We need a warehouse robot that fetches totes for a logistics contractor. They run web-shop warehouses on three shifts with a lot of temps, so it will get bumped, overloaded and driven hard. It follows codes already glued to the floor, takes totes from shelves on either side of the aisle, brings five back per trip and puts them away again. Totes are 600 x 400 mm, up to 300 mm tall and 30 kg. They stand one deep, short side to the aisle, 75 mm apart, with 100 mm free behind. Shelf boards run from 550 to 2,900 mm up. Tote fronts are 1,100 mm apart across the aisle, cross aisles are 1.8 m, and sprinkler pipes hang at 4.2 m.

Some of this is on a mezzanine, so keep it under 650 kg fully laden. I want 1.3 m/s on the flat and bottom to top in 8 seconds. Floors are dry concrete with ridges and dips up to 8 mm. Their chargers are 48 V, and it should work four hours between charges. It has to pass ISO 3691-4. A site technician must be able to change a drive wheel in half an hour without jacking the robot up, and two people must be able to push a dead one out of the way.

We'll build 300 a year. Aim for a build cost under €20,000. Our own shop does sheet metal, welding and general machining. There's €25,000 for tooling in total, which rules out big moulds, and we only have two welders.

The designer's answer:

**What the aisle and the tote demand**

1. **Reach.** A tote's front is 550 mm from the aisle's middle and its back is at 1,150. Something must get past 1,150 mm, yet fold into a machine about 900 mm wide.
2. **Pull.** A 30 kg tote weighs 294 N. At a friction of 0.4 it drags at 118 N, and at about 160 N over a small retaining ridge.
3. **Tipping.** At the top shelf that pull acts about 3 m above the floor, so it sizes the track and the force limit.

**Layout: trays behind the mast, a turning fork in front**

4. **In line, not side by side.** Fork and trays next to each other across the aisle would take two tote lengths, 1,200 mm. I put five trays on one side of a mast and a lifting fork on the other. The fork turns 90° either way to the shelves. Its corners swing at a radius of 436 mm, inside the robot's half-width of 460.
5. **Drive wheels at mid-length.** Two driven wheels and four castors let the robot spin about its middle in 1,572 mm. Wheels near one end would need well over 2,000, and the cross aisle is 1,800.
6. **Drag the tote, don't carry it.** A tongue under the tote would hold 294 N almost a metre out. Two arms beside the tote only pull or push, while shelf and deck bear the weight. The gap from deck to shelf is about 220 mm, less than half a tote, so an evenly loaded one cannot drop in. One with its weight over 80 mm off the middle can; the deck still needs a bridging flap.

**Reaching 900 mm from a short fork**

7. **Two moving stages.** A single stage with 900 mm of stroke would be over a metre long when closed. Each stage here moves 450 mm. A chain pulls the middle one, and a belt round two idlers doubles the travel. The fingers' gripping faces go from 335 to 1,235 mm from the middle.
8. **One motor for both arms.** A cross shaft drives both chains and keeps the arms level. This saves a servo axis, which serves the cost aim.
9. **Force limit.** A slip clutch set to 9 N m on a 24.4 mm sprocket radius gives 369 N. The doubling halves that to about 185 N at the tote: above the 160 N needed, and safe for the robot only on locked shock absorbers.
10. **Fingers.** They swing about an axis parallel to the pull, so their 0.6 N m motors only turn them. The block's cheeks take the force. The arms stand 424 mm apart, 12 clear each side of the tote.

**Lifting to the top shelf**

11. **Belts, not a screw.** A 25 mm screw 3.2 m long whirls at about 300 rpm. With a 20 mm lead, 0.5 m/s needs 1,500. Two steel-cord belts, 30 mm wide, run inside the columns instead.
12. **Lift force.** Carriage, fork and tote are about 102 kg, or 1,000 N. The motor gives 2.4 × 25 / 0.0407 = 1,470 N before losses, and I rate it at 1,300. A separate 70 N m brake sits on the pulley shaft, where the load asks 41.
13. **Guides.** Fork and tote hang 555 mm in front of the rails: 74 × 9.81 × 0.555 = 403 N m. Blocks 140 mm apart on two rails see about 1.4 kN each from this, against 17.8 kN rated.
14. **Columns.** One 6063 extrusion, 140 × 55 with 3 mm walls, serves both sides. It has a slot for rail and belt. Aluminium here and in the trays helps the mezzanine limit, and it takes only one die.
15. **Turning.** A crossed roller bearing joins fork and carriage. A 22-tooth pulley walks round a fixed 110-tooth ring. Motor, reducer and belt give 0.64 × 30 × 5 = 96 N m before losses; a brisk start needs roughly 20, an estimate.

**Keeping grip, then standing rigid**

16. **Sprung drive wheels.** Each wheel hangs on a hinged 12 mm steel bracket. A 1,000 N spring acts at 135 mm and the wheel at 150, so it gives 900 N, plus about 110 from the unit's own weight. The wheels follow the floor 10 mm up and down.
17. **Traction.** Stopping 567 kg at 1 m/s² takes 567 N, a friction of 0.28 on 2,020 N. I allow for 0.32. Rated wheel torque gives 2 × 45 / 0.1 = 900 N.
18. **Locked for a pick.** Valves shut both shock absorbers. The empty robot then resists with at most 387 × 9.81 × 0.375 = 1,420 N m, against 185 × 3.35 = 620 at the very top of the lift.

**Power, cables and stopping**

19. **Supply.** A 48 V, 40 Ah battery feeds five servo drives. Fuses and the shell's plugs lie under a lid below the lowest tray.
20. **Cables.** The fork's cables climb the near column, follow the carriage in an energy chain, and wind in a flat spiral under the turning bearing. Two small chains serve the fingers. There are no hoses.
21. **Safety.** Two laser scanners, two bumper edges and four stop buttons go to a safety controller. It ramps the drives down, then cuts their torque. The fork may leave home only above a lift of 80 mm, where it clears the stop button on the base.

**How it is made at 300 a year**

- Base frame and carriage: laser-cut S235 plate, with sawn tube in the carriage, welded in jigs. The mast is screwed together, which spares the two welders. Mast pads and bearing seat are machined after welding, because welding pulls them out of line.
- Covers, trays and arm plates: laser-cut sheet and plate, bent where needed. Flat parts that turn over serve both sides.
- End shells: vacuum-formed 3 mm ABS with 2° draft. Injection moulds this size would use up the tooling money.
- Ring pulley milled; shafts and pins turned; arm noses printed in nylon.
- Motors, reducers, rails, bearings, belts, wheels and sensors are bought.

**Order of assembly**

1. Weld the frame, face the pads, fit the castors.
2. Fit the wheel units, lift drive and base electrics.
3. Build the mast flat, dowel it, jack it plumb, shim and bolt it.
4. Fit the well, slide the carriage on from above, then fit head and belts.
5. Fit wheels, side panels, shells, bumpers and the service lid.
6. Build the fork on the bench, lower it on, then close the deck.
7. Hang the trays.

For service, a side panel comes off, six M6 screws come out through the side rail, and an arm then draws the wheel clear of the floor to be lifted out.

**Check against the brief**

- Five totes, either side: met for evenly loaded totes, with a sixth on the fork; lopsided ones need the bridging flap. Height from a tray's ridges to the next rung is 343 mm for a 300 mm tote. A tray is only 601 mm long behind its retaining ridge, so how slightly oversize totes seat is to be tested.
- Room between totes: met for totes in their places. The arms reach 56 mm beyond the tote's side, of 75, so a neighbour more than 19 mm out of place gets touched; the control must refuse slots that the nose camera sees as too tight.
- Reach: met, 1,235 mm for 1,150. The arm tips need about 45 of the 100 mm behind a tote.
- Shelves 550 to 2,900: met. The turned fork works from 480 to about 3,280.
- Aisle, cross aisle, pipes: met, at 920, 1,572 and 3,800 mm for 1,100, 1,800 and 4,200.
- Under 650 kg laden: met at about 567 kg with six totes. My empty budget was 350 kg; the parts add up to an estimated 387.
- 1.3 m/s: met, 1.5.
- 8 seconds: met on paper, about 6.8 plus 0.9 for ramps at 0.5 m/s². The lowest 113 mm run at only 100 mm/s, for safety.
- 8 mm floors: the drive wheels follow a single ridge or dip. With one end's castors on a ridge and a wheel in a dip, they need 4 + 8 = 12 mm and have 10: missed until the shock absorbers get more stroke. The castors have no rocker, so one may lift; to be tested.
- 48 V: the voltage matches; whether their chargers suit LiFePO4 cells must be asked. Four hours: 1,920 Wh at an estimated 350 W is 5.5 h; to be tested.
- ISO 3691-4: not met while the two risks below stand; after that, to be tested. With 90 mm a side, under the standard's 500, the aisles also need zoning as hazard areas, which the buyer has yet to agree.
- Wheel change: no jacking needed; the time is to be tested.
- Pushing a dead robot: missed in an aisle. Both side panels must come off first to free the wheels, and (1,100 − 920) / 2 = 90 mm a side leaves no room for that. Before the design is released, each end must get a socket through which an outside 24 V supply lifts both wheel brakes; the push itself is still to be tested.
- Floor codes: a camera under the base's middle reads them; their type is an open question to the buyer.
- Three shifts, bumps and overload: not shown; the life of belts, chains and castors has to be worked out.
- €20,000 build cost and €25,000 tooling: not costed, nor are the hours for two welders added up; both are due before release. The shared arm drive, single column die, formed shells and flat reversible plates serve it.

Two risks I can't accept as they stand, and both hold up the design's release. Picks depend on the shock valves, since on free springs the far castors lift at an estimated 140 N and the arms can pull 185: the safety controller must let them pull or push at a shelf only while both valves report themselves shut. The shaft brake cannot catch a carriage whose belts have both parted: a switch on each belt must stop the lift when the first one parts, and it has to be worked out that either belt alone holds the load and the jolt. The model still lacks the deck's bridging flap, the longer shock absorber stroke, the sockets for lifting the wheel brakes, the valve interlock and the belt switches. Mast sway at full height is still to be measured.

design.py (build123d, millimetres) builds the pieces and their assembly, and ends with product, the parts list, where each made piece names the folder of its shop programs. Its other words: bodies: what moves as one, the first standing still; joins: how the copies of a body hold; joints: a tree, each at 0 in the pose drawn; stops: copies that meet at the end of a range; loops: pins that close a linkage; couples: gears, screws, belts and cables; rolls: how it runs on the floor; springs: their two ends; order: each copy with the way it comes from, and how far; show: about six seconds of the product at work; along: threaded on before the wire is fixed; carries: the load of its use; yearly: how many are made in a year; spec: the ratings, loads, sizes and flows of such a product; turn: leaves its place by turning; drives: what moves each axis; tools: tool points with their payload; harnesses: wires and cables with their ends, holds and runs, cut to length. Part 1 of 6:

FILE: design.py
"""Tote handling robot: differential-drive base, two-column mast with five trays, and a lifting, turning, telescopic fork."""
import functools
import math
from contextlib import contextmanager

from build123d import *


SIDES = {"near": -1, "far": 1}
UP, DOWN, AHEAD, BACK, LEFT, RIGHT = (0, 0, 1), (0, 0, -1), (1, 0, 0), (-1, 0, 0), (0, 1, 0), (0, -1, 0)  # ahead is the tray end
CUT = Mode.SUBTRACT

# ISO metric screws, class 8.8 or better; all in tapped metal are set with medium-strength threadlocker
PITCH = {3: 0.5, 4: 0.7, 5: 0.8, 6: 1, 8: 1.25, 10: 1.5, 12: 1.75}
CORE = {3: 2.5, 4: 3.3, 5: 4.2, 6: 5, 8: 6.8, 10: 8.5, 12: 10.2}
FREE = {3: 3.4, 4: 4.5, 5: 5.5, 6: 6.6, 8: 9, 10: 11, 12: 13.5}
CAP_HEAD = {3: (5.5, 2.5), 4: (7, 3), 5: (8.5, 4), 6: (10, 5), 8: (13, 6), 10: (16, 8), 12: (18, 10), 16: (24, 14)}  # head, key
BUTTON_HEAD = {3: (5.7, 2), 4: (7.6, 2.5), 5: (9.5, 3), 6: (10.5, 4)}
CLINCH_HOLE, RUNNING_PLAY, SLIP_PLAY = 5.4, 0.04, 0.02

# Skin of the base
BASE_L, BASE_W, BASE_TOP, GROUND_GAP = 1450, 860, 250, 30
END_R, CORNER_R, EDGE_R = 1000, 150, 16
DRAFT, SHELL_T, PANEL_T, COVER_T = 2, 3, 2, 1.5
SEAM_X, SEAM_GAP, SEAM_R = 360, 2, 10
HUMP_X, HUMP_W, HUMP_TOP, HUMP_FOOT_R, HUMP_EDGE_R = 297, 390, 338, 45, 24
SLOT_X, SLOT_Z = 540, (114, 186)  # the scanners look out here
NOTCH_X, NOTCH_R = 220, 300  # the turning bearing sinks through this notch in the fork-end shell
LAMP_X, LAMP_Z, LAMP_END = 480, 203, 52
BUMPER_Z, BUMPER_H, BUMPER_GAP, BUMPER_T, BUMPER_END = 64, 30, 8, 5, 72
BUMPER_POSTS, BUMPER_LEAD, CORNER_POST = (-14, 0, 14), -5, 55  # degrees along the bowed end, and round the corner
BUTTON_Z, BUTTON_ANGLES = 213, [-17.5 + 2.4 * k for k in range(5)]
SIDE_BUTTONS = [(385, 208), (385, 174)]
LID_X, LID, LID_T, LID_OPENING = 507, (212, 156, 26), 1.5, (170, 134, 18)  # service hatch in the hump, under the lowest tray's window
LID_SCREWS, RIVET_NUT_HOLE = [(LID_X + u, v) for u in (-96, 96) for v in (-45, 45)], 6.1
DISPLAY_Z, DISPLAY_W, DISPLAY_H, BEZEL_W, BEZEL_H = 258, 154, 70, 192, 98
DISPLAY_WINDOW = (DISPLAY_W + 6, DISPLAY_H + 6, 6)
DISPLAY_SCREWS = [(u, v) for u in (-87, 87) for v in (-40, 40)]
PANEL_HOLE = 22.3  # IEC 60947-5-1, 22 mm controls
MAST_STOP, END_STOP, AERIAL = (222, 388), (-480, -380), (160, -392)
TRAY_END_STOP = (500, 350)  # with it and one beside the far column, a stop is at hand from each side and each end
COVER_SCREW_Z, PANEL_SCREW_X, SHELL_SCREW_X = 65, 325, (390, 495)
UPPER_SCREWS = {"tray end": (386, 143), "fork end": (440, 112)}  # x from the middle, z
VENT, VENT_HOLE, VENT_PITCH, VENT_COUNT = (-90, 187), 4.5, 8, (7, 6)
WELL_X, WELL_Y, WELL_T, WELL_FLANGE = (-528, 110), 323, 1, 24
WELL_SCREWS = [(-300, 337), (70, 337)]
HATCH_X, HATCH_Y = (-390, -60), 252  # the battery lifts out here, with the fork raised and pinned
HATCH_SCREWS = [(x, y) for x in (HATCH_X[0] - 11, HATCH_X[1] + 11) for y in (-200, 200)]

# Welded frame
FLOOR_T, FLOOR_INSET = 8, 4
FLOOR_Z = GROUND_GAP + FLOOR_T
FRAME_T, FRAME_Y, FRAME_TOP, SIDE_RAIL_X = 6, 408, 148, 520
BULKHEAD_X = (-342, 112, 336)
RIB_Y, RIB_T = 250, 12
PAD_T, PAD_X, PAD_Y = 12, (112, 342), (RIB_Y + RIB_T / 2, FRAME_Y - 2)  # the mast's two seats, faced in one setting after welding
PAD_MID, PAD_WINDOW = sum(PAD_X) / 2, 174
FOOT_BOLTS, FOOT_JACKS = ([(PAD_MID + u, y) for u in (-99, 99) for y in ys] for ys in ((290, 340, 390), (315, 365)))
FOOT_DOWELS, FOOT_BOLT_HOLE, FOOT_WASHER_T = {"near": (205, 276), "far": (290, 276)}, 14, 4  # a round hole places the mast, and a slot in the other foot squares it
HAND_HOLE, HAND_HOLE_TOP, HUB_HOLE = (140, 94, 12), 172, 56  # in the side rails, at the lift pulleys and the wheels
CASTOR_X, CASTOR_Y, CASTOR_H, CASTOR_D, CASTOR_TRAIL, CASTOR_HOLE = 475, 308, 128, 100, 30, 168
CASTOR_W, CASTOR_T = 40, 4
CASTOR_BOLTS = [(x, y) for x in (-40, 40) for y in (-30, 30)]
POST_H, LEDGE_POST_H = 150, 75
SHELF_Z, LEDGE_Z = FLOOR_Z + POST_H, FLOOR_Z + LEDGE_POST_H
WELL_POSTS = [(x, s * y) for x, y in ((-505, 170), (90, 235)) for s in (-1, 1)]
CONTROL_POSTS = [(x, s * y) for x, y in ((318, 232), (510, 175)) for s in (-1, 1)]
LEDGE_POSTS = [(552, -370), (552, 370), (552, -120), (552, 120)]

# Wheel units
WHEEL_D, WHEEL_W, WHEEL_Y = 200, 50, 375
AXLE_Z = WHEEL_D / 2
BRACKET_Y, BRACKET_T, FIXTURE_HOLES = 328, 12, [(-55, 80), (-105, 140)]
PIVOT, PIVOT_D, BOSS_D, BOSS_L, BUSH_D, BUSH_FLANGE, LUG_T = (-150, 70), 20, 36, 60, 23, 1.5, 10
LUG_GAP = BOSS_L + 2 * BUSH_FLANGE + 0.6
SHOCK_EYE, SHOCK_L, SHOCK_TRAVEL, SHOCK_PIN_D, SHOCK_PIN_L, SHOCK_WASHER_T = (-115, 205), 150, 9, 16, 40, 5
SHOCK_VALVE_D, SHOCK_VALVE_L = 22, 48  # its coil stands behind the fixed eye
ANCHOR_X, ANCHOR_Z, LOCK_R, RELEASE_ANGLE = SHOCK_EYE[0] - SHOCK_L, 160, 80, 24
BAR_SEAT, BAR_SQUARE = (-32, 18), 13  # takes a 1/2 inch square drive, ISO 1174
WHEEL_REDUCER_L, WHEEL_PILOT, WHEEL_PCD = 115, 60, 70
WHEEL_FLANGE_D, WHEEL_FLANGE_L, WHEEL_SPIGOT, WHEEL_BOLT_PCD, WHEEL_WEB = 54, WHEEL_Y - WHEEL_W / 2 - BRACKET_Y, (25, 3), 42, 10

# Servo motors by frame size: pilot, bolt circle, screw, shaft, shaft length, key
SERVO = {80: (70, 90, 6, 19, 35, 6), 60: (50, 70, 5, 14, 30, 5)}
MOTOR_L = {750: 165, 200: 135}
# Right-angle reducers: body, length along the output, neck, motor frame, foot screw
LIFT_REDUCER, REACH_REDUCER, TURN_REDUCER = (110, 100, 95, 80, 8), (68, 70, 70, 60, 5), (72, 64, 68, 60, 5)

# Mast
COLUMN_X, COLUMN_D, COLUMN_Y, COLUMN_W, COLUMN_TOP, COLUMN_WALL = 165, 140, 305, 55, 3670, 3
COLUMN_Z = FRAME_TOP + 2 * PAD_T
WEB_U, WEB_T, DIVIDER_U, LIP_U = 50, 8, 100, 23  # from the column's open edge
PORTS = [(u, v) for u in (64, 132.5) for v in (7.5, 47.5)]
FOOT_COVER_TOP = (775, 690)
FOOT_COVER_SCREWS = [(107, z) for z in (262, 320, 348, 368)] + [(120, 655), (30, 600)]
RUNG_X, RUNG_Z, RUNG_W, RUNG_H, RUNGS = 280, 320, 30, 60, 8
TRAY_PITCH, TRAYS = 420, 5
TRAY_X, TRAY_L, TRAY_W, TRAY_H, TRAY_T = 100, 618, 430, 35, 2  # takes whatever lies between the arms, which pass over its lips
TRAY_WINDOW = (230, 170, 30)
TRAY_MOUTH, TRAY_EAR = 15, (12, 30)
RUNNER_L, RUNNER_W, RUNNER_T, RUNNER_SCREW_X, RIDGE_RUN, RIDGE_H = 610, 25, 12, (55, 305, 555), 15, 3  # the tote slides on two plastic runners
TRAY_PLATE_T, TRAY_SCREW_Y, GUSSET_Y, GUSSET_T, GUSSET_L = 4, 160, 135, 4, 360
HEAD_X, HEAD_Y, HEAD_TOP, HEAD_R, HEAD_BEAM_T, HEAD_T = (145, 312), 370, 3800, 40, 10, 2
HEAD_SCREW_Y = (-250, 250)

# Lift
LIFT_RANGE = (-43, 2900)
RAIL_X, RAIL_Y, RAIL_Z, RAIL_L, RAIL_PITCH = COLUMN_X + WEB_U, COLUMN_Y + COLUMN_W / 2, 185, 3200, 60
RAIL_HOLES = [10 + RAIL_PITCH * k for k in range(54)]
LIFT_X, LIFT_Z, BELT_Y, LIFT_BELT_W, LIFT_TEETH, LIFT_BELT_TEETH = 207, 93, 330, 30, 32, 942
LIFT_R = LIFT_TEETH * 8 / math.tau
IDLER_Z = LIFT_Z + (LIFT_BELT_TEETH - LIFT_TEETH) * 4
LIFT_SHAFT_D, LIFT_SHAFT_L, LIFT_KEY, BEARING_BOLTS = 25, 700, (8, 7, 40), 99
LIFT_BRAKE_D, LIFT_BRAKE_L, LIFT_BRAKE_FLANGE, LIFT_BRAKE_SCREWS = 106, 80, 12, [(u, v) for u in (-30, 30) for v in (-38, 38)]
IDLER_AXLE_D, IDLER_HUB, IDLER_POST_T, IDLER_POST_H, IDLER_POST_SCREW = 15, 42, 12, 84, 8
STOP_BLOCK_L, STOP_BLOCK_H, STOP_SCREW_Y, STOP_SINK, CUSHION_H = 40, 20, 9, (10, 6), 20  # the heads are sunk: the belt's teeth pass 5 from the block
LANDING, LANDING_D, LANDING_H, LANDING_ROOM = (75, 287), 40, 35, 48  # buffers under the carriage's arms; they give 17 before anything else meets

# Carriage
CARRIAGE_Z, CARRIAGE_TOP = 250, 470
CARRIAGE_MID = (CARRIAGE_Z + CARRIAGE_TOP) / 2
STOP_Z = CARRIAGE_TOP + LIFT_RANGE[1] + CUSHION_H
SLIDER_X, SLIDER_T, BLOCK_SPAN = RAIL_X - 40, 10, 140
BLOCK_HOLES = [(u, v) for u in (-18, 18) for v in (-16, 16)]  # size 20 profile rail block
SLIDER_SCREWS = [(u + i * BLOCK_SPAN / 2, v) for u, v in BLOCK_HOLES for i in (-1, 1)]
SLIDER_HOLE, SLIDER_SINK = 5.8, (10, 6)  # the blocks float 0.4 each way until they are tightened
PROP_X, PROP_T, PROP_LIFT, PROP_PARK = 202, 6, 1500, (146, 340)  # the carriage is pinned to the far column for work under it
BELT_CAP, BELT_CAP_T, CLAMP_HOLES = (112, 50), 3, [(u, v) for u in (-40, 0, 40) for v in (-19, 19)]
CHEEK_Y, CHEEK_T = 296, 8
ARM_X, ARM_END, ARM_W, ARM_H = -350, 100, 30, 50
ARM_Y = CHEEK_Y - ARM_W
TABLE_Z, TABLE_T, TABLE_FRONT, BEAM_W, BEAM_H = 272, 12, 245, 40, 25
TABLE_TOP, TABLE_BORE, SEAT_DEPTH = TABLE_Z + TABLE_T, 192, 2

# Turning joint
TURN_X, TURN_RANGE = -340, 92
BEARING_Z, BEARING_H, BEARING_BORE, BEARING_D, INNER_PCD, OUTER_PCD = TABLE_TOP - SEAT_DEPTH, 28, 115, 240, 139, 217
RING_TEETH, PINION_TEETH, TURN_BELT_TEETH, RING_H, RING_BORE, RING_PCD = 110, 22, 125, 25, BEARING_D + 0.1, 256
HUB_T, HUB_BORE, TURN_STOP_R, TURN_PEG_ANGLE = 6, 100, 160, 80
TURN_BELT_Z, TURN_REDUCER_SCREWS = TABLE_TOP + 14.5, [(u, v) for u in (-26, 26) for v in (-26, 26)]
BUFFER_D, BUFFER_CORE, BUFFER_L = 18, 12, 16
LOCK_D, LOCK_HOLE, PIN_PARK = 10, (125, -140), (120, 340)  # the pin is parked on the far cheek

# Fork, measured from its turning axis
FORK_Z, FORK_T, FORK_TOP, FORK_Y = BEARING_Z + BEARING_H + HUB_T, 8, 590, 278
FORK_FRONT, FORK_BACK, FORK_BOW_R, FORK_CORNER_R, FORK_SEAM, FORK_RIM = 330, -345, 1000, 14, -262, -255
FORK_STEP, FORK_STEP_Z, SKIN_T = 20, (388, 420), 2
BAY_Z, BAY_H = FORK_Z + FORK_T, 70  # the room for the drives under the deck
INNER_Y, INNER_T, STAGE_T, STAGE_GAP = 212, 6, 8, 16  # 12 clear on each side of a 600 x 400 Euro tote
DECK_T, STRIP_T, DECK_Y, STRIP_Y, STRIP_BEVEL = 2, 4, INNER_Y + 4, 175, 60
DECK_TOP, DECK_LIP_Z = BAY_Z + BAY_H + DECK_T + STRIP_T, 440
BAY_SCREW_Z, BAY_SCREW_Y, GUARD_SCREW_X = (340, 428), (-90, 90), (-220, 40, 300)
DECK_POST_X = (-225, 85, 315)
ARM_BACK, ARM_FRONT = -300, 330
MIDDLE_Y = INNER_Y + INNER_T + STAGE_GAP
OUTER_Y = MIDDLE_Y + STAGE_T + STAGE_GAP
INNER_Z, MIDDLE_Z = (444, 582), (484, 560)
STROKE = 450  # of each stage
OUTER_RAIL_Z, INNER_RAIL_Z, ARM_BLOCK_X = 502, 541, (-277, -143)
ARM_RAIL_HOLES = [ARM_BACK + 15 + 40 * k for k in range(16)]
ARM_BLOCK_HOLES = [(u, v) for u in (-10, 10) for v in (-12.5, 12.5)]  # size 15 miniature rail block
OUTER_SCREW_X, SKIN_SCREW_X, SKIN_SCREW_Y, RIM_SCREW_X = [-250 + 110 * k for k in range(6)], (-215, 30, 265), 244, -280
REACH_X, REACH_Z, REACH_Y, REACH_SHAFT_D, REACH_SEAT, REACH_KEY = -279, BAY_Z + 34, -110, 15, 23.99, (5, 5, 20)
CHAIN_PITCH, CHAIN_ROLLER, SPROCKET_TEETH, CHAIN_SPAN = 9.525, 6.35, 16, 60  # ISO 606 06B-1
SPROCKET_R = CHAIN_PITCH / 2 / math.sin(math.pi / SPROCKET_TEETH)
SPROCKET_X, SPROCKET_HUB = REACH_X + CHAIN_SPAN * CHAIN_PITCH, 18
DOG_X, DOG_W, DOG_T, DOG_SCREWS = REACH_X + 6.5 * CHAIN_PITCH, 40, 5, [(x, z) for x in (-20, 42) for z in (492, 518)]
CHAIN_Y = MIDDLE_Y + STAGE_T + DOG_T / 2
GUIDE_SCREW_X, GUIDE_L, GUIDE_W, GUIDE_H = (-200, 0, 200), 490, 20, 40
REACH_BUFFERS = [(DOG_X - (DOG_W + BUFFER_D) / 2, 425), (DOG_X + (DOG_W + BUFFER_D) / 2 + STROKE, 425)]
DOUBLER_X, DOUBLER_Z, DOUBLER_TEETH, DOUBLER_BELT_TEETH = (-285, 309), 568, 24, 420
DOUBLER_PIN_L, DOUBLER_SEAT, DOUBLER_PIN_HOLE, EAR_Z = 25, 24.6, 5.05, (MIDDLE_Z[1] + 16.4, 582)
INNER_CLAMP_X, OUTER_CLAMP_X, CLAMP_SCREW_Z = DOUBLER_X[0] + 51, DOUBLER_X[1] - 48, 8
TENSION_X, TENSION_SCREWS, TENSION_TRAVEL = OUTER_CLAMP_X - 30, (-34, -20), 6
PUSHER_X, PUSHER_BACK, PUSHER_T, PUSHER_Z = -280, -308, 4, (446, 522)
PUSHER_SCREWS = [(PUSHER_BACK + 8, z) for z in (458, 510)]
FINGER_X, FINGER_Y, FINGER_Z, FINGER_T, FINGER_W, FINGER_L, FINGER_HEEL = 340, INNER_Y + 23, 464, 10, 16, 95, 12
FINGER_MOTOR_X, FINGER_MOTOR_L, FINGER_BLOCK_SCREWS, SPINDLE_D = -14.5, 86, [(-10.5, -14), (-10.5, 14)], 10  # from the finger
NOSE_L, NOSE_FLARE, NOSE_SEAT, NOSE_SCREWS = 22, 15, 5, [(0, -13), (0, 13)]
REST_X, REST_W, REST_T, REST_SCREW_X = (-185, 155), 15, 10, (-165, -15, 135)  # under the finger chains
MOTOR_PLATE_T, MOTOR_PLATE_SCREWS = 4, [(u, v) for u in (-52, 52) for v in (-22, 22)]
NOSE_CAMERA_X, NOSE_CAMERA, NOSE_CAMERA_SCREWS, NOSE_LENS_H = 317, (24, 90, 50), [(0, -51), (0, 51)], 32
CAMERA_X, CAMERA_Z, CAMERA_SCREW_Y, CAMERA_BRACKET_T = -312, 545, 22.5, 3

# Electrics
CONTROL_T = 5
CONTROL_Z = SHELF_Z + CONTROL_T
BATTERY_X, BATTERY = -215, (230, 450, 140)
BATTERY_SCREWS = [(x, y) for x in (-95, 10) for y in (-236, 236)]
SCANNER_X, SCANNER_SCREWS = 670, [(0, -47), (0, 47)]
FLOOR_CAMERA_SCREWS, FLOOR_CAMERA_POST = [(x, y) for x in (-36, 36) for y in (-26, 26)], 40
CHARGE_X, CHARGE_PAD_Y, CHARGE_SCREWS, CHARGE_STUD_X = -450, 32, [(x, y) for x in (-50, 50) for y in (-82, 82)], 30
CONTACT_T, CARRIER, CARRIER_T = 10, (130, 190, 8), 8
CHARGE_POSTS, CHARGE_POST_D, CHARGE_POST_H, CHARGE_POST_HOLE = [(0, s * CHARGE_PAD_Y) for s in (-1, 1)], 14, 12, 15  # copper sleeves, free of the carrier
CABLE_LUG_T, CABLE_LUG_MOUTH, CABLE_LUG_ANGLE, CONTACT_WASHER_T, SPRING_WASHER_T = 2, (20.5, 0, 3.4), 30, 1.6, 1.5
DRIVE_SCREWS = [(0, -66), (0, 66)]
BASE_DRIVES = {"near": (250, -160), "lift": (250, 0), "far": (250, 160)}
FORK_DRIVES, SMALL_DRIVE_SCREWS = {"turn": (22, -140, 180), "reach": (-140, 90, 90)}, [(0, -51), (0, 51)]  # x, y, turned
CONTROLS = {  # place on the control plate, and the screws from there
    "Computer": ((590, -20), [(0, -82), (0, 82)]),
    "Fuse block": ((420, 60), [(0, -68), (0, 68)]),
    "Contactor": ((440, 215), [(-32, 0), (32, 0)]),
    "Converter": ((590, 215), [(0, -72), (0, 72)]),
    "Isolator": ((500, 275), [(-32, 0), (32, 0)]),
    "Service socket": ((495, 22), [(0, -28), (0, 28)]),
    "Safety controller": ((592, -238), [(0, -56), (0, 56)]),
}
RESISTOR, RESISTOR_SCREWS = (440, 120), [(-70, 0), (70, 0)]
BOARD_T, BOARD_POST = 1.6, 10
MAIN_BOARD_AT, MAIN_BOARD = (450, -205), (130, 130)
FORK_BOARD_AT, FORK_BOARD = (175, 105), (130, 90)
HEADERS = {  # at the boards' edges: pins, edge, place along it, and True for Mini-Fit in place of Micro-Fit
    "Main board": {"J4": (10, "-x", 36), "J5": (12, "-x", -39), "J6": (14, "-y", -34), "J7": (18, "-x", -8), "J8": (22, "+x", 18), "J9": (12, "-y", 35), "J10": (22, "+y", -22), "J11": (6, "+x", -20)},
    "Fork board": {"J1": (4, "-x", -17, True), "J3": (8, "-y", -40, True), "J4": (8, "-x", 24, True), "J2": (12, "-x", 1), "J5": (10, "+y", -25), "J6": (6, "+x", -24), "J7": (6, "+x", 24), "J8": (4, "+x", 0)},
}
SENSOR_SCREWS, SENSOR_FACE, SENSOR_T, SENSOR_GAP = (-7, 1), 10, 5, 2  # along a switch: its screws, and the middle of its sensing face
LIMIT_X, REACH_HOME_LAP = 195, 1.5  # the dog's rear edge leaves an arm switch after this much of the stroke
REACH_HOME = (DOG_X - DOG_W / 2 + REACH_HOME_LAP - SENSOR_FACE, 450)
TURN_HOME_X, TURN_LEAD_X = -TURN_STOP_R - SENSOR_FACE, -210  # at home the fork's switch stands over the head of the stop buffer's screw
TARGET_SPACER = FORK_Z - SENSOR_T - SENSOR_GAP - 6 - BUFFER_L - TABLE_TOP  # under that head, which is 6 high
TURN_LIFT = 80  # below it the lift creeps and the fork stays home; above it the fork passes 105 over the stop button
LIMITS = [(LIMIT_X + 9, CARRIAGE_Z + LIFT_RANGE[0] + 4, BACK), (LIMIT_X, 3367, DOWN), (LIMIT_X + 9, CARRIAGE_Z + TURN_LIFT, BACK)]  # low, high, zone: x, z, and the way the sensing end points
SENSOR_SPACER, FLAG_T = STAGE_GAP - DOG_T - SENSOR_GAP - SENSOR_T, 2

# Ways of the cables
MOUNT_H, TROUGH_T = 5, 2
GROMMETS = {"Power": (48, 66, 12, CONTROL_T), "Data": (100, 58, 12, CONTROL_T), "Scanner": (54, 26, 9, COVER_T)}  # length, width and corner of the opening; wall
CABLE_WAYS, SCANNER_WAY_Z, LEAD_BUSH_D = {"Power": (374, 182), "Data": (460, -48)}, 22, 11
WELL_TIES = {"far motor": (20, 170, AHEAD, 17), "near motor": (0, -238, (-0.8, -0.6, 0), 12), "side": (-170, -284, BACK, 12),
             "far wheel": (0, 238, (-0.8, 0.6, 0), 4), "far side": (-170, 284, BACK, 4)}
TRUNK_D, CLIP_T, CLIP_SCREW = 13, 1.5, 15  # the bundle to the fork, and its P-clips
RISER_X, RISER_Z, TURN_CLIPS = 254, (400, 850, 1300, 1740), ((140, -60), (22, 95))
# Under the turning bearing the trunk lies on a pan in a flat spiral, which winds and unwinds without twist; a hanger on the fork leads its inner end.
PAN_T, PAN_DEPTH, PAN_POSTS = 1.5, 18, [(-95, -102), (232, -102), (232, 250), (2, 250)]
HANGER_ANGLE, HANGER_R, HANGER_W, HANGER_T, HANGER_Z, HANGER_SCREW_R, HANGER_CLIP_R = 255, (46, 82, 88), 18, 2, TABLE_Z + 1, (60, 76), 84
# Energy chains: height, width, wall, pitch, bend radius; their ends: length, screw, screw places, bundle
LIFT_CHAIN, LIFT_CHAIN_END = (22, 25, 3, 30, 55), (90, 3, (30, 58), TRUNK_D)
FINGER_CHAIN, FINGER_CHAIN_END = (14, 14, 2, 20, 65), (40, 3, (16, 26), 4.5)
LIFT_LOOP, LIFT_LEGS = (175, 330), (70, 1470)  # middle of the bend; the moving and the fixed leg
SCREEN_X, SCREEN_Y, SCREEN_T, SCREEN_TAB, SCREEN_SCREW_Y, SCREEN_RUNGS = 106, 266, 2, (26, 50), 250, 6  # between the lift's chain and the arms' lane
FINGER_LOOP, FINGER_LEGS, CHAIN_LAP = (-190, BAY_Z + TROUGH_T + FINGER_CHAIN[0] / 2 + FINGER_CHAIN[4]), (360, 455), 10


# ---------------------------------------------------------------- features


def sin(angle):
    return math.sin(math.radians(angle))


def cos(angle):
    return math.cos(math.radians(angle))


def circle_of(d, count, start=0):
    return [(d / 2 * cos(start + 360 * k / count), d / 2 * sin(start + 360 * k / count)) for k in range(count)]


def corners(length, width, inset=0):
    return [(i * (length / 2 - inset), j * (width / 2 - inset)) for i in (-1, 1) for j in (-1, 1)]


def shifted(points, x, y):
    return [(u + x, v + y) for u, v in points]


def chain_screws(loop, leg, end):
    """Where along an energy chain's leg its end is screwed on."""
    return [loop + leg - CHAIN_LAP + u for u in end[2]]


def level(points, z):
    return [(u, v, z) for u, v in points]


def at(origin, z=UP, x=None):
    return Plane(origin, x_dir=x or (AHEAD if abs(Vector(z).X) < 1e-6 else None), z_dir=z).location


def rect(x0, x1, y0, y1, r=0, mode=Mode.ADD):
    with Locations(((x0 + x1) / 2, (y0 + y1) / 2)):
        if r:
            RectangleRounded(abs(x1 - x0), abs(y1 - y0), r, mode=mode)
        else:
            Rectangle(abs(x1 - x0), abs(y1 - y0), mode=mode)


def discs(d, points, mode=Mode.ADD):
    with Locations(*points):
        Circle(d / 2, mode=mode)


def holes(d, points):
    discs(d, points, CUT)


def slots(d, travel, points, angle=0):
    with Locations(*points):
        SlotCenterToCenter(travel, d, rotation=angle, mode=CUT)


def outline(*points, mode=Mode.ADD):
    """A polygon through (x, y), or (x, y, radius) where the corner is rounded."""
    spots, turns = [Vector(p[0], p[1]) for p in points], []
    for k, (here, point) in enumerate(zip(spots, points)):
        a, b = (spots[k - 1] - here).normalized(), (spots[(k + 1) % len(spots)] - here).normalized()
        r, half = point[2] if len(point) > 2 else 0, a.get_angle(b) / 2
        leg = r * cos(half) / sin(half)
        turns.append((here + a * leg, here + (a + b).normalized() * (r / sin(half) - r), here + b * leg) if r else (here,))
    edges = []
    for turn, following in zip(turns, turns[1:] + turns[:1]):
        edges += [Edge.make_three_point_arc(*turn)] if len(turn) > 1 else []
        edges += [Edge.make_line(turn[-1], following[0])] if (turn[-1] - following[0]).length > 1e-6 else []
    add(Face(Wire(edges)), mode=mode)


def bent(t, r, *points):
    """The section of a bent sheet that lies to the left of the line through the points; a third number is that bend's own inside radius."""
    spots = [Vector(p[0], p[1]) for p in points]
    ways = [(b - a).normalized() for a, b in zip(spots, spots[1:])]
    right, left = [], []
    for k, (here, point) in enumerate(zip(spots, points)):
        a, b = ways[max(k - 1, 0)], ways[min(k, len(ways) - 1)]
        there, turn = here + Vector(0, 0, 1).cross(a + b) * (t / (1 + a.dot(b))), a.cross(b).Z
        inside = point[2] if len(point) > 2 else r
        radii = (0, 0) if abs(turn) < 1e-9 else (inside + t, inside) if turn > 0 else (inside, inside + t)
        right.append((here.X, here.Y, radii[0]))
        left.append((there.X, there.Y, radii[1]))
    outline(*right, *left[::-1])


def block(x0, x1, y0, y1, z0, z1, mode=Mode.ADD):
    with Locations(((x0 + x1) / 2, (y0 + y1) / 2, (z0 + z1) / 2)):
        Box(abs(x1 - x0), abs(y1 - y0), abs(z1 - z0), mode=mode)


def rods(d, length, points, along=UP, mode=Mode.ADD):
    with Locations(*[at(p, along) for p in points]):
        Cylinder(d / 2, length, align=(Align.CENTER, Align.CENTER, Align.MIN), mode=mode)


def barrel(d, z0, z1, mode=Mode.ADD):
    rods(d, z1 - z0, [(0, 0, z0)], mode=mode)


def drill(d, depth, points, along=DOWN):
    rods(d, depth, points, along, CUT)


def tap(m, depth, points, along=DOWN):
    """Blind tapped holes; the core hole runs three pitches further."""
    drill(m, depth, points, along)
    drill(CORE[m], depth + 3 * PITCH[m], points, along)


def countersink(m, depth, points, along=DOWN):
    """Through holes for ISO 10642 heads."""
    drill(FREE[m], depth, points, along)
    with Locations(*[at(p, along) for p in points]):
        Cone(1.12 * m, m / 2, 0.62 * m, align=(Align.CENTER, Align.CENTER, Align.MIN), mode=CUT)


def keyed(d, key, z0, z1, mode=Mode.ADD):
    """A shaft end with its DIN 6885 key toward +x, or the bore for one."""
    barrel(d, z0, z1, mode)
    block(0, d / 2 + 0.4 * key + 0.3 * (mode == CUT), -key / 2, key / 2, z0, z1, mode)


# ---------------------------------------------------------------- sockets of the bought units

PLUGS = {  # across, high, deep; or diameter, deep
    "MR60": (19, 8, 8), "MR30": (11.7, 5.5, 6), "XT90": (21, 10, 10), "SB50": (35.5, 16, 15), "SB175": (54, 25, 22), "Mini-Fit 2x4": (18, 9.6, 9),
    "Micro-Fit 2x2": (6.9, 6.9, 6), "Micro-Fit 2x3": (9.9, 6.9, 6), "Micro-Fit 2x4": (12.9, 6.9, 6), "Micro-Fit 2x5": (15.9, 6.9, 6), "Micro-Fit 2x11": (33.9, 6.9, 6), "JST PH 2": (5.8, 4.5, 4.5),
    "RJ45": (13.5, 13, 13), "USB-A": (12.5, 5, 12), "USB-C": (8.4, 2.6, 6), "SMA": (8, 4), "M12 8": (12, 9), "M8 4": (8, 7), "M5 3": (5, 5),
}


def motor_outlets(frame, length):
    """The housings of a motor's power and encoder sockets."""
    return [(0, frame / 2 + 9, 52 - length), (0, frame / 2 + 9, 18 - length)]


def motor_sockets(frame, length):
    (_, y, power), (*_, encoder) = motor_outlets(frame, length)
    plug, mouth, out = ("MR60", (-11, y), BACK) if frame > 60 else ("MR30", (0, y + 9), LEFT)
    return {"motor": (plug, at((*mouth, power), out, UP)), "encoder": ("Micro-Fit 2x4", at((*mouth, encoder), out, UP))}


def socket(plug, point, out):
    return plug, at(point, out, LEFT if out[0] else AHEAD)


SOCKETS = {
    "Large motor": motor_sockets(80, MOTOR_L[750]),
    "Wheel motor": motor_sockets(80, MOTOR_L[750]),
    "Reach motor": motor_sockets(60, MOTOR_L[200]),
    "Turn motor": motor_sockets(60, MOTOR_L[200]),
    "Large servo drive": {
        "motor": socket("MR60", (-50, 12, 15), BACK), "encoder": socket("Micro-Fit 2x4", (-50, -20, 15), BACK), "chopper": socket("ferrule", (-50, 42, 15), BACK),
        "brake": socket("ferrule", (-50, -46, 15), BACK), "supply": socket("XT90", (50, 30, 15), AHEAD), "bus": socket("Micro-Fit 2x5", (50, -30, 15), AHEAD),
    },
    "Small servo drive": {"motor": socket("MR30", (-40, -20, 12), BACK), "encoder": socket("Micro-Fit 2x4", (-40, 8, 22), BACK), "supply": socket("Mini-Fit 2x4", (-22, -45, 18), RIGHT)},
    "Computer": {
        **{name: socket("RJ45", (-55, -62 + 18 * k, 22), BACK) for k, name in enumerate(("fork", "fork end", "floor", "tray end"))},
        "supply": socket("Micro-Fit 2x2", (-30, -75, 30), RIGHT), "aerial": socket("SMA", (-8, -75, 22), RIGHT), "display": socket("USB-A", (30, 75, 34), LEFT),
    },
    "Fuse block": {
        **{name: socket("ferrule", (-45, -45 + 30 * k, 18), BACK) for k, name in enumerate(("fork", "near", "lift", "far"))},
        "feed": socket("ferrule", (45, 48, 27), AHEAD), "converter": socket("ferrule", (45, 30, 10), AHEAD), "service": socket("ferrule", (45, 12, 22), AHEAD),
        "minus": socket("ferrule", (-34, 62, 22), LEFT), "switched": socket("ferrule", (8, 62, 22), LEFT), "live": socket("ferrule", (32, 62, 22), LEFT),
    },
    "Contactor": {"in": socket("ferrule", (12, -22, 22), RIGHT), "out": socket("ferrule", (-12, -22, 22), RIGHT), "coil": socket("spade 2.8", (24, 0, 12), AHEAD)},
    "Converter": {"in": socket("ferrule", (-45, -15, 22), BACK), "out": socket("ferrule", (-45, -45, 12), BACK)},
    "Battery": {"main": socket("SB175", (115, 170, 124), AHEAD), "bus": socket("M8 4", (115, -180, 125), AHEAD), "charge": socket("SB50", (-115, 0, 45), BACK)},
    "Braking resistor": {"in": socket("lead", (-62, 0, 9), BACK)},
    "Isolator": {"in": socket("ferrule", (-22, 0, 27), BACK), "out": socket("ferrule", (0, -22, 27), RIGHT)},
    "Service socket": {"in": socket("lead", (0, 22, 22), LEFT), "supply": ("SB50", at((0, 0, 50), UP, LEFT))},
    "Safety controller": {"in": socket("Micro-Fit 2x11", (-22, 10, 16), BACK), "switches": socket("Micro-Fit 2x3", (-22, -28, 16), BACK)},
    "Lift brake": {"in": socket("lead", (-30, -30, LIFT_BRAKE_L), UP)},
    "Scanner": {"in": socket("M12 8", (-40, 12, 22), BACK), "safety": socket("M12 8", (-40, -12, 22), BACK)},
    "Nose camera": {"in": socket("M8 4", (0, NOSE_CAMERA[1] / 2, NOSE_LENS_H), LEFT)},
    "Floor camera": {"in": socket("M12 8", (25, -12, 30), AHEAD)},
    "Fork camera": {"in": socket("M12 8", (45, 0, 12.5), AHEAD)},
    "Display": {"in": socket("USB-C", (DISPLAY_W / 2, 0, -22), AHEAD)},
    "Aerial": {"in": socket("SMA", (0, 0, -12), DOWN)},
    "Push button": {"in": socket("JST PH 2", (0, 0, -30), DOWN)},
    "Stop button": {"in": socket("screw", (9.5, 0, -38), AHEAD)},
    **{name: {"in": socket("lead", (-12, 0, 2.5), BACK)} for name in ("Proximity switch", "Arm switch")},
    "Shock body": {"in": socket("lead", (-SHOCK_VALVE_L, 0, 0), BACK)},
    "Finger motor": {"in": socket("lead", (0, 0, -FINGER_MOTOR_L), DOWN)},
}


def sockets(unit):
    sunk = (Align.CENTER, Align.CENTER, Align.MAX)
    for plug, mouth in SOCKETS[unit].values():
        *size, deep = PLUGS.get(plug, (0,))
        with Locations(mouth):
            if len(size) == 2:
                Box(size[0] + 0.4, size[1] + 0.4, 2 * deep, mode=CUT)
                Box(0.6 * size[0], 0.3 * size[1], deep, align=sunk)  # contacts
            elif size:
                Cylinder(size[0] / 2 + 0.2, 2 * deep, mode=CUT)
                Cylinder(0.3 * size[0], deep, align=sunk)


# ---------------------------------------------------------------- skin of the base

END_CENTRE = BASE_L / 2 - END_R
CORNER_Y = BASE_W / 2 - CORNER_R
CORNER_ANGLE = math.degrees(math.asin(CORNER_Y / (END_R - CORNER_R)))
CORNER_X = END_CENTRE + (END_R - CORNER_R) * cos(CORNER_ANGLE)


def lean(z):
    """How far the drafted skin has drawn in at this height."""
    return (z - GROUND_GAP) * sin(DRAFT) / cos(DRAFT)


def on_end(angle, z):
    """A place on the bowed end of a shell, with its z axis pointing out."""
    r = END_R - lean(z)
    return at((END_CENTRE + r * cos(angle), r * sin(angle), z), (cos(angle) * cos(DRAFT), sin(angle) * cos(DRAFT), sin(DRAFT)), (-sin(angle), cos(angle), 0))


def on_side(s, x, z):
    return at((x, s * (BASE_W / 2 - lean(z)), z), (0, s * cos(DRAFT), sin(DRAFT)), (-s, 0, 0))


def on_bumper(angle, out=0):
    r = END_R + out
    return at((END_CENTRE + r * cos(angle), r * sin(angle), BUMPER_Z + BUMPER_H / 2), (cos(angle), sin(angle), 0), (-sin(angle), cos(angle), 0))


def bumper_posts(out):
    r, u, v = CORNER_R + out, cos(CORNER_POST), sin(CORNER_POST)
    return [on_bumper(a, out) for a in BUMPER_POSTS] + [at((CORNER_X + r * u, s * (CORNER_Y + r * v), BUMPER_Z + BUMPER_H / 2), (u, s * v, 0), (-s * v, u, 0)) for s in (-1, 1)]


SOCKETS["Switch edge"] = {"in": ("M5 3", Pos(0, 0, -BUMPER_Z) * on_bumper(BUMPER_LEAD, BUMPER_GAP + BUMPER_T) * Rot(180, 0, 0))}
SOCKETS["Left lamp"] = {"in": socket("JST PH 2", (LAMP_X + 20, BASE_W / 2 - lean(LAMP_Z), 0), RIGHT)}
SOCKETS["Right lamp"] = {"in": socket("JST PH 2", (LAMP_X + 20, lean(LAMP_Z) - BASE_W / 2, 0), LEFT)}


def end_plan(inset, back):
    with BuildSketch() as plan:
        discs(2 * (END_R - inset), [(END_CENTRE, 0)])
        rect(back, BASE_L, inset - BASE_W / 2, BASE_W / 2 - inset, mode=Mode.INTERSECT)
        fillet([v for v in plan.vertices() if v.X > back + 1 and abs(v.Y) > 1], CORNER_R - inset)
    return plan.sketch


@functools.cache
def shell_body(inset, hump, back, low):
    """The solid form of an end shell, or with an inset the room inside it."""
    half, top = HUMP_W / 2 - inset, BASE_TOP - inset
    profile = [(BASE_W, low), (BASE_W, top)] + [(half + 8, top, HUMP_FOOT_R + inset), (half, HUMP_TOP - inset, HUMP_EDGE_R - inset)] * hump
    with BuildPart() as body:
        with BuildSketch(Plane.XY.offset(low)):
            add(end_plan(inset + lean(low), back - 50))
        extrude(amount=400, taper=DRAFT)
        with BuildSketch(Plane.YZ.offset(back)):
            outline(*profile, *[(-p[0], *p[1:]) for p in profile[::-1]])
        extrude(amount=BASE_L / 2, mode=Mode.INTERSECT)
        walls = [f for f in body.faces() if abs(f.normal_at().Z - sin(DRAFT)) < 0.005]
        fillet([e for f in walls for e in f.edges() if e.bounding_box().min.Z > top - 1], EDGE_R - inset)
    return body.part


def shell_holes(hump):
    """Diameter and place of each round hole in an end shell."""
    found = [(FREE[5], on_side(s, x, COVER_SCREW_Z)) for s in (-1, 1) for x in SHELL_SCREW_X]
    found += [(FREE[5], on_side(s, *UPPER_SCREWS["tray end" if hump else "fork end"])) for s in (-1, 1)]
    found += [(9, on_side(s, LAMP_X + 20, LAMP_Z)) for s in (-1, 1)]
    skin = -lean(BUMPER_Z + BUMPER_H / 2)
    found += [(14, place) for place in (*bumper_posts(skin), on_bumper(BUMPER_LEAD, skin))]
    if not hump:
        return found + [(PANEL_HOLE, at((-END_STOP[0], -END_STOP[1], BASE_TOP)))]
    found += [(PANEL_HOLE, on_end(a, BUTTON_Z)) for a in BUTTON_ANGLES] + [(PANEL_HOLE, on_side(-1, x, z)) for x, z in SIDE_BUTTONS]
    found += [(26, at((*CONTROLS["Isolator"][0], BASE_TOP)))] + [(RIVET_NUT_HOLE, at(p)) for p in level(LID_SCREWS, HUMP_TOP)]
    found += [(PANEL_HOLE, at((*TRAY_END_STOP, BASE_TOP)))]
    return found + [(FREE[4], on_end(0, DISPLAY_Z) * Pos(u, v, -4)) for u, v in DISPLAY_SCREWS]


def end_shell(hump):
    back = HUMP_X if hump else SEAM_X
    with BuildPart() as shell:
        add(shell_body(0, hump, back - 40, 0))
        add(shell_body(SHELL_T, hump, back - 50, -10), mode=CUT)
        block(back, BASE_L, -BASE_W, BASE_W, GROUND_GAP, 500, Mode.INTERSECT)
        block(SLOT_X, BASE_L, -BASE_W, BASE_W, *SLOT_Z, CUT)
        for d, place in shell_holes(hump):
            with Locations(place):
                Cylinder(d / 2, 16, mode=CUT)
    return shell.part


def make_tray_end_shell():
    with BuildPart() as shell:
        add(end_shell(True))
        with BuildSketch():  # only the middle reaches in between the columns
            for s in (-1, 1):
                rect(0, SEAM_X, s * (COLUMN_Y - SEAM_GAP), s * BASE_W, SEAM_R)
        extrude(amount=HUMP_TOP, mode=CUT)
        with BuildSketch(Plane.YZ.offset(BASE_L / 2 - 30)):
            with Locations((0, DISPLAY_Z)):
                RectangleRounded(*DISPLAY_WINDOW)
        extrude(amount=40, mode=CUT)
        with BuildSketch(Plane.XY.offset(HUMP_TOP)):
            with Locations((LID_X, 0)):
                RectangleRounded(*LID_OPENING)
        extrude(amount=-SHELL_T, mode=CUT)
    return shell.part


def make_service_lid():  # over the fuses, the service socket and the shell's two plugs
    with BuildPart() as lid:
        with BuildSketch():
            with Locations((LID_X, 0)):
                RectangleRounded(*LID)
            holes(FREE[4], LID_SCREWS)
        extrude(amount=LID_T)
    return lid.part


def make_fork_end_shell():
    with BuildPart() as shell:
        add(end_shell(False))
        drill(2 * NOTCH_R, 10, [(NOTCH_X, 0, BASE_TOP + 1)])
    return shell.part


def side_panel(s):
    y, end, wall = BASE_W / 2 - (SHELL_T - PANEL_T), SEAM_X - SEAM_GAP, COLUMN_X + COLUMN_D + SEAM_GAP
    with BuildPart() as panel:
        with BuildSketch(Plane.YZ):
            bent(PANEL_T, EDGE_R - PANEL_T, (y, GROUND_GAP), (y - lean(BASE_TOP), BASE_TOP), (COLUMN_Y, BASE_TOP))
        extrude(amount=end, both=True)
        with BuildSketch(Plane.XY.offset(BASE_TOP)):
            rect(-SEAM_X, wall, 0, WELL_Y)
            rect(COLUMN_X - 15, wall, 0, COLUMN_Y + COLUMN_W + COVER_T + 1)
            outline((end - 6, COLUMN_Y), (end, COLUMN_Y), (end, COLUMN_Y + 6))
            discs(FREE[4], WELL_SCREWS)
            discs(PANEL_HOLE, [MAST_STOP])
            if s < 0:
                discs(FREE[6], [(AERIAL[0], -AERIAL[1])])
        extrude(amount=-PANEL_T, mode=CUT)
        with Locations(*[on_side(1, i * PANEL_SCREW_X, COVER_SCREW_Z) for i in (-1, 1)]):
            Cylinder(FREE[6] / 2, 16, mode=CUT)
        if s < 0:
            with Locations(on_side(1, *VENT)):
                with GridLocations(VENT_PITCH, VENT_PITCH, *VENT_COUNT):
                    Cylinder(VENT_HOLE / 2, 16, mode=CUT)
            mirror(about=Plane.XZ, mode=Mode.REPLACE)
    return panel.part


def make_near_side_panel():
    return side_panel(-1)


def make_far_side_panel():
    return side_panel(1)


def make_well():
    """The recess in the base's top that takes the lowered carriage."""
    top, y = BASE_TOP - PANEL_T - WELL_T, WELL_Y
    with BuildPart() as well:
        with BuildSketch(Plane.YZ.offset(WELL_X[0] + 4)):
            bent(WELL_T, 1.5, (-y - WELL_FLANGE, top), (-y, top), (-y, SHELF_Z), (y, SHELF_Z), (y, top), (y + WELL_FLANGE, top))
        extrude(amount=WELL_X[1] - WELL_X[0] - 4)
        block(WELL_X[0], SEAM_GAP - SEAM_X, -BASE_W, BASE_W, top - 4, BASE_TOP, CUT)  # lower where it lies under the shell
        with BuildSketch(Plane.XZ):
            bent(WELL_T, 1.5, (WELL_X[0], top - 4), (WELL_X[0], SHELF_Z), (WELL_X[0] + 10, SHELF_Z))
        extrude(amount=y - 4, both=True)
        with BuildSketch(Plane.XY.offset(SHELF_Z)):
            rect(*HATCH_X, -HATCH_Y, HATCH_Y, 6)
        extrude(amount=WELL_T, mode=CUT)
        drill(CLINCH_HOLE, WELL_T, level(HATCH_SCREWS, SHELF_Z), UP)
        drill(FREE[6], WELL_T, level(WELL_POSTS, SHELF_Z), UP)
        drill(LANDING_ROOM, WELL_T, [(LANDING[0], s * LANDING[1], SHELF_Z) for s in (-1, 1)], UP)
        drill(CLINCH_HOLE, WELL_T, [(x, s * v, top) for x, v in WELL_SCREWS for s in (-1, 1)], UP)
    return well.part


def make_battery_hatch():
    with BuildPart() as hatch:
        with BuildSketch():
            rect(HATCH_X[0] - 20, HATCH_X[1] + 20, -HATCH_Y - 10, HATCH_Y + 10, 8)
            holes(FREE[4], HATCH_SCREWS)
        extrude(amount=WELL_T)
    return hatch.part


def make_middle_cover():
    foot, half, lip = SHELF_Z + WELL_T, ARM_Y - 4, HUMP_W / 2 + 10
    with BuildPart() as cover:
        with BuildSketch(Plane.XZ):
            bent(COVER_T, COVER_T, (WELL_X[1] - 32, foot), (WELL_X[1], foot), (WELL_X[1], BASE_TOP - COVER_T), (HUMP_X - 1, BASE_TOP - COVER_T), (HUMP_X - 1, RUNG_Z - RUNG_H / 2 - 3))
        extrude(amount=half, both=True)
        for s in (-1, 1):  # the lip closes the hump under the lowest rung
            block(HUMP_X - 6, HUMP_X, *sorted((s * lip, s * COLUMN_Y)), foot, RUNG_Z, CUT)
            block(SLIDER_X + 30, HUMP_X - 1, *sorted((s * (lip + 2), s * (COLUMN_Y - 1))), BASE_TOP - COVER_T, BASE_TOP)
        block(SLIDER_X, RUNG_X - 15, -COLUMN_Y, -half, foot, BASE_TOP, CUT)  # way for the fork's cables
        drill(FREE[6], COVER_T, level(WELL_POSTS[2:], foot), UP)
    return cover.part


def make_slot_floor():
    with BuildPart() as ledge:
        with BuildSketch():
            add(end_plan(SHELL_T + lean(SLOT_Z[0]) + 1, 0))
            rect(0, SLOT_X - 5, -BASE_W, BASE_W, mode=CUT)
            holes(FREE[6], LEDGE_POSTS)
            holes(CLINCH_HOLE, shifted(SCANNER_SCREWS, SCANNER_X, 0))
        extrude(amount=COVER_T)
    return ledge.part


def make_slot_liner():
    with BuildPart() as liner:
        with BuildSketch(Plane.XZ):
            bent(COVER_T, COVER_T, (SLOT_X - 5, SLOT_Z[1] - SLOT_Z[0]), (SLOT_X - 5, 0), (SLOT_X + 24, 0))
        extrude(amount=BASE_W / 2 - 18, both=True)
        drill(FREE[6], COVER_T, level(LEDGE_POSTS, 0), UP)
        with BuildSketch(Plane.YZ.offset(SLOT_X - 6)):  # for the scanner's cables
            with Locations((0, SCANNER_WAY_Z)):
                RectangleRounded(*GROMMETS["Scanner"][:3])
        extrude(amount=4, mode=CUT)
    return liner.part


def bumper_path(out):
    def corner(s, angle):
        return CORNER_X + (CORNER_R + out) * cos(angle), s * (CORNER_Y + (CORNER_R + out) * sin(angle))

    with BuildLine() as path:
        RadiusArc(corner(-1, BUMPER_END), corner(-1, CORNER_ANGLE), -CORNER_R - out)
        RadiusArc(corner(-1, CORNER_ANGLE), corner(1, CORNER_ANGLE), -END_R - out)
        RadiusArc(corner(1, CORNER_ANGLE), corner(1, BUMPER_END), -CORNER_R - out)
    return path.wire(), Plane(corner(-1, BUMPER_END), x_dir=(cos(BUMPER_END), -sin(BUMPER_END), 0), z_dir=(-sin(BUMPER_END), -cos(BUMPER_END), 0))


def make_bumper_bar():
    path, start = bumper_path(BUMPER_GAP)
    with BuildPart() as bar:
        with BuildSketch(start):
            rect(0, BUMPER_T, 0, BUMPER_H)
        sweep(path=path)
        for place, d in [(post, FREE[5]) for post in bumper_posts(BUMPER_GAP)] + [(on_bumper(BUMPER_LEAD, BUMPER_GAP), LEAD_BUSH_D)]:
            with Locations(Pos(0, 0, -BUMPER_Z) * place):
                Cylinder(d / 2, 3 * BUMPER_T, mode=CUT)
    return bar.part


def make_switch_edge():
    path, start = bumper_path(BUMPER_GAP + BUMPER_T)
    with BuildPart() as edge:
        with BuildSketch(start):
            back, top = -BUMPER_T - 2, BUMPER_H + 4
            outline((back, -8), (26, -8, 14), (26, top, 14), (back, top))
            rect(-BUMPER_T, 0, 0, BUMPER_H, mode=CUT)
            rect(back, 0, 2, BUMPER_H - 2, mode=CUT)  # its lips hook behind the bar
        sweep(path=path)
        with Locations(*[Pos(0, 0, -BUMPER_Z) * post for post in bumper_posts(BUMPER_GAP + BUMPER_T)]):
            Cylinder(6, 8, mode=CUT)  # its hollow foot lies over the screw heads
        with Locations(SOCKETS["Switch edge"]["in"][1]):
            Cylinder(7.5, 2, mode=CUT)
        sockets("Switch edge")
    return edge.part

def corner_lamp(s):
    r, y = CORNER_R - lean(LAMP_Z), BASE_W / 2 - lean(LAMP_Z)
    with BuildPart() as lamp:
        with BuildLine() as path:
            Line((LAMP_X, y), (CORNER_X, y))
            RadiusArc((CORNER_X, y), (CORNER_X + r * cos(LAMP_END), CORNER_Y + r * sin(LAMP_END)), r)
        with BuildSketch(Plane((LAMP_X, y, 0), x_dir=(0, cos(DRAFT), sin(DRAFT)), z_dir=AHEAD)):
            outline((0, -10), (8, -10, 7), (8, 10, 7), (0, 10))
        sweep(path=path.wire())
        sockets("Left lamp")
        if s < 0:
            mirror(about=Plane.XZ, mode=Mode.REPLACE)
    return lamp.part


def make_left_lamp():
    return corner_lamp(1)


def make_right_lamp():
    return corner_lamp(-1)


def make_display_bezel():
    with BuildPart() as bezel:
        with BuildSketch(Plane.XY.offset(-6)):
            RectangleRounded(BEZEL_W, BEZEL_H, 6)
            RectangleRounded(DISPLAY_W + 1, DISPLAY_H + 1, 2, mode=CUT)
        extrude(amount=9)
        chamfer(bezel.edges().group_by(Axis.Z)[-1], 1)
        r = END_R - lean(DISPLAY_Z)
        drill(2 * r, 2 * BEZEL_H, [(0, -BEZEL_H, -r)], (0, 1, 0))  # its back follows the shell
        countersink(3, 10, level(DISPLAY_SCREWS, 3))
    return bezel.part


# ---------------------------------------------------------------- frame of the base


def reducer_feet(size):
    return corners(size[0], size[1], 2 * size[4])


def make_floor_plate():
    with BuildPart() as plate:
        with BuildSketch():
            add(end_plan(FLOOR_INSET, 0))
            mirror(about=Plane.YZ)
            for s in (-1, 1):
                rect(-94, 94, s * (WHEEL_Y - 29), s * (FRAME_Y - 1), 6, CUT)
            holes(CASTOR_HOLE, corners(2 * CASTOR_X, 2 * CASTOR_Y))
            holes(64, [(0, 0)])  # floor camera
            rect(CHARGE_X - 60, CHARGE_X + 60, -66, 66, 6, CUT)
            holes(8, shifted(reducer_feet(LIFT_REDUCER), LIFT_X, 0))
            holes(6, WELL_POSTS + CONTROL_POSTS + [(i * x, y) for x, y in LEDGE_POSTS for i in (-1, 1)] + shifted(BATTERY_SCREWS, BATTERY_X, 0))
            holes(5, shifted(CHARGE_SCREWS, CHARGE_X, 0))
            holes(4, FLOOR_CAMERA_SCREWS + shifted(RESISTOR_SCREWS, *RESISTOR))
        extrude(amount=FLOOR_T)
    return plate.part


def make_side_rail():
    with BuildPart() as rail:
        with BuildSketch():
            arch = [(PAD_X[1], HAND_HOLE_TOP, 10), (PAD_X[0], HAND_HOLE_TOP, 10), (PAD_X[0] - 30, FRAME_TOP, 10)]
            outline((-SIDE_RAIL_X, FLOOR_Z), (SIDE_RAIL_X, FLOOR_Z), *arch, (150 - SIDE_RAIL_X, FRAME_TOP, 10))
            holes(HUB_HOLE, [(0, AXLE_Z)])
            holes(32, [PIVOT])
            slots(30, 32, [(ANCHOR_X + 16, ANCHOR_Z - LOCK_R + 3)])  # reaches the adjusting arm's lock screw
            with Locations((LIFT_X, LIFT_Z)):  # a hand leads the belt round its pulley here; pulley and bearing pass too
                RectangleRounded(*HAND_HOLE, mode=CUT)
        extrude(amount=FRAME_T)
    return rail.part


def make_bulkhead():
    with BuildPart() as wall:
        with BuildSketch():
            rect(-FRAME_Y, FRAME_Y, FLOOR_Z, FRAME_TOP)
            rect(-66, 66, LIFT_Z - 43, LIFT_Z + 43, 4, CUT)  # the lift motor passes here
            for s in (-1, 1):
                rect(s * 100, s * 230, LIFT_Z - 28, LIFT_Z + 28, 20, CUT)
        extrude(amount=FRAME_T)
    return wall.part


def make_bearing_rib():
    with BuildPart() as rib:
        with BuildSketch():
            rect(BULKHEAD_X[1] + FRAME_T, BULKHEAD_X[2], FLOOR_Z, FRAME_TOP)
            holes(40, [(LIFT_X, LIFT_Z)])
            holes(12, [(LIFT_X + i * BEARING_BOLTS / 2, LIFT_Z) for i in (-1, 1)])
            holes(FREE[6], shifted(LIFT_BRAKE_SCREWS, LIFT_X, LIFT_Z))
        extrude(amount=RIB_T)
    return rib.part


def make_mast_pad():
    with BuildPart() as pad:
        with BuildSketch():
            rect(*PAD_X, *PAD_Y)
            rect(PAD_MID - PAD_WINDOW / 2, PAD_MID + PAD_WINDOW / 2, COLUMN_Y - 17, BASE_W, 4, CUT)  # bearing and pulley go in here
            holes(10, FOOT_BOLTS)
            holes(8, [(PAD_MID + SIDES[side] * (x - PAD_MID), y) for side, (x, y) in FOOT_DOWELS.items()])
        extrude(amount=PAD_T)
    return pad.part


def make_castor_bridge():
    half, t = CASTOR_HOLE / 2 + 4, FRAME_T
    with BuildPart() as bridge:
        with BuildSketch(Plane.YZ):
            bent(t, 8, (-half, FLOOR_Z), (-half, CASTOR_H), (half, CASTOR_H), (half, FLOOR_Z))
        extrude(amount=55, both=True)
        drill(FREE[8], t, level(CASTOR_BOLTS, CASTOR_H), UP)
    return bridge.part


def make_pivot_lug():
    with BuildPart() as lug:
        with BuildSketch():
            outline((-30, FLOOR_Z - PIVOT[1]), (30, FLOOR_Z - PIVOT[1]), (20, 22, 18), (-20, 22, 18))
            holes(PIVOT_D, [(0, 0)])
        extrude(amount=LUG_T)
    return lug.part


def make_anchor_plate():
    with BuildPart() as plate:
        with BuildSketch():
            outline((-50, FLOOR_Z - ANCHOR_Z), (60, FLOOR_Z - ANCHOR_Z), (18, 22, 16), (-18, 22, 16))
            holes(10, [(0, 0), (0, -LOCK_R), (LOCK_R * sin(RELEASE_ANGLE), -LOCK_R * cos(RELEASE_ANGLE))])  # pivot, wheel loaded, wheel released
        extrude(amount=BRACKET_T)
    return plate.part


def make_cover_lug():
    with BuildPart() as lug:
        with BuildSketch():
            left, right, foot = PANEL_SCREW_X - 15, SHELL_SCREW_X[1] + 15, FLOOR_Z - COVER_SCREW_Z + 0.3
            (x0, z0), (x1, z1) = upper = shifted(UPPER_SCREWS.values(), 0, -COVER_SCREW_Z)
            outline((left, foot), (right, foot), (right, 14, 5), (x1 + 14, 14, 8), (x1 + 14, z1 + 8, 8), (x0 + 10, z0 + 11, 8), (x0 - 14, z0 + 11, 8), (x0 - 14, 14, 8), (left, 14, 5))
            holes(5, [(x, 0) for x in (PANEL_SCREW_X, *SHELL_SCREW_X)] + upper)
        extrude(amount=FRAME_T)
    return lug.part


def make_bumper_lug():
    with BuildPart() as lug:
        with BuildSketch():
            foot = FLOOR_Z - BUMPER_Z - BUMPER_H / 2
            outline((-20, foot), (20, foot), (14, 14, 5), (-14, 14, 5))
            holes(5, [(0, 0)])
        extrude(amount=FRAME_T)
    return lug.part


def make_control_plate():
    with BuildPart() as plate:
        with BuildSketch():
            half = [(195, 260, 6), (350, 260, 6), (350, 310, 6), (640, 310, 20), (680, 150, 20)]
            outline(*[(x, -y, r) for x, y, r in half], *half[::-1])
            holes(FREE[6], CONTROL_POSTS)
            for name, place in CABLE_WAYS.items():
                with Locations(place):
                    RectangleRounded(*GROMMETS[name][:3], mode=CUT)
            holes(4, [p for place in BASE_DRIVES.values() for p in shifted(DRIVE_SCREWS, *place)])
            holes(4, [p for place, points in CONTROLS.values() for p in shifted(points, *place)])
            holes(3, shifted(corners(*MAIN_BOARD, 5), *MAIN_BOARD_AT))
        extrude(amount=CONTROL_T)
    return plate.part


def make_contact_carrier():
    with BuildPart() as carrier:
        with BuildSketch():
            RectangleRounded(*CARRIER)
            holes(FREE[5], CHARGE_SCREWS)
            holes(FREE[6], corners(2 * CHARGE_STUD_X, 2 * CHARGE_PAD_Y))
            holes(CHARGE_POST_HOLE, CHARGE_POSTS)
        extrude(amount=CARRIER_T)
    return carrier.part


def make_charging_contact():
    with BuildPart() as pad:
        with BuildSketch():
            Rectangle(100, 40)
            holes(6, [(i * CHARGE_STUD_X, 0) for i in (-1, 0, 1)])
        extrude(amount=CONTACT_T)
    return pad.part


# ---------------------------------------------------------------- wheel units


def make_wheel_bracket():
    (px, pz), (ex, ez) = PIVOT, SHOCK_EYE
    with BuildPart() as bracket:
        with BuildSketch():
            outline((px - 42, pz - 29, 28), (48, AXLE_Z - 46, 30), (48, AXLE_Z + 46, 30), (-55, AXLE_Z + 50, 30), (ex + 16, ez + 19, 16), (ex - 18, ez + 19, 16))
            holes(WHEEL_PILOT, [(0, AXLE_Z)])
            holes(FREE[6], shifted(circle_of(WHEEL_PCD, 4, 45), 0, AXLE_Z) + FIXTURE_HOLES)
            holes(BOSS_D + 0.3, [PIVOT])
            holes(12, [SHOCK_EYE])
        extrude(amount=BRACKET_T)
    return bracket.part


def make_pivot_boss():
    with BuildPart() as boss:
        Cylinder(BOSS_D / 2, BOSS_L)
        Hole(BUSH_D / 2)
        chamfer(boss.edges().filter_by(GeomType.CIRCLE), 0.5)
    return boss.part


PIN_GRIP = LUG_GAP + 2 * LUG_T + 0.2
PIN_L, PIN_HEAD, PIN_GROOVE = PIN_GRIP + 5, (26, 4), (19, 1.3)  # DIN 471 groove
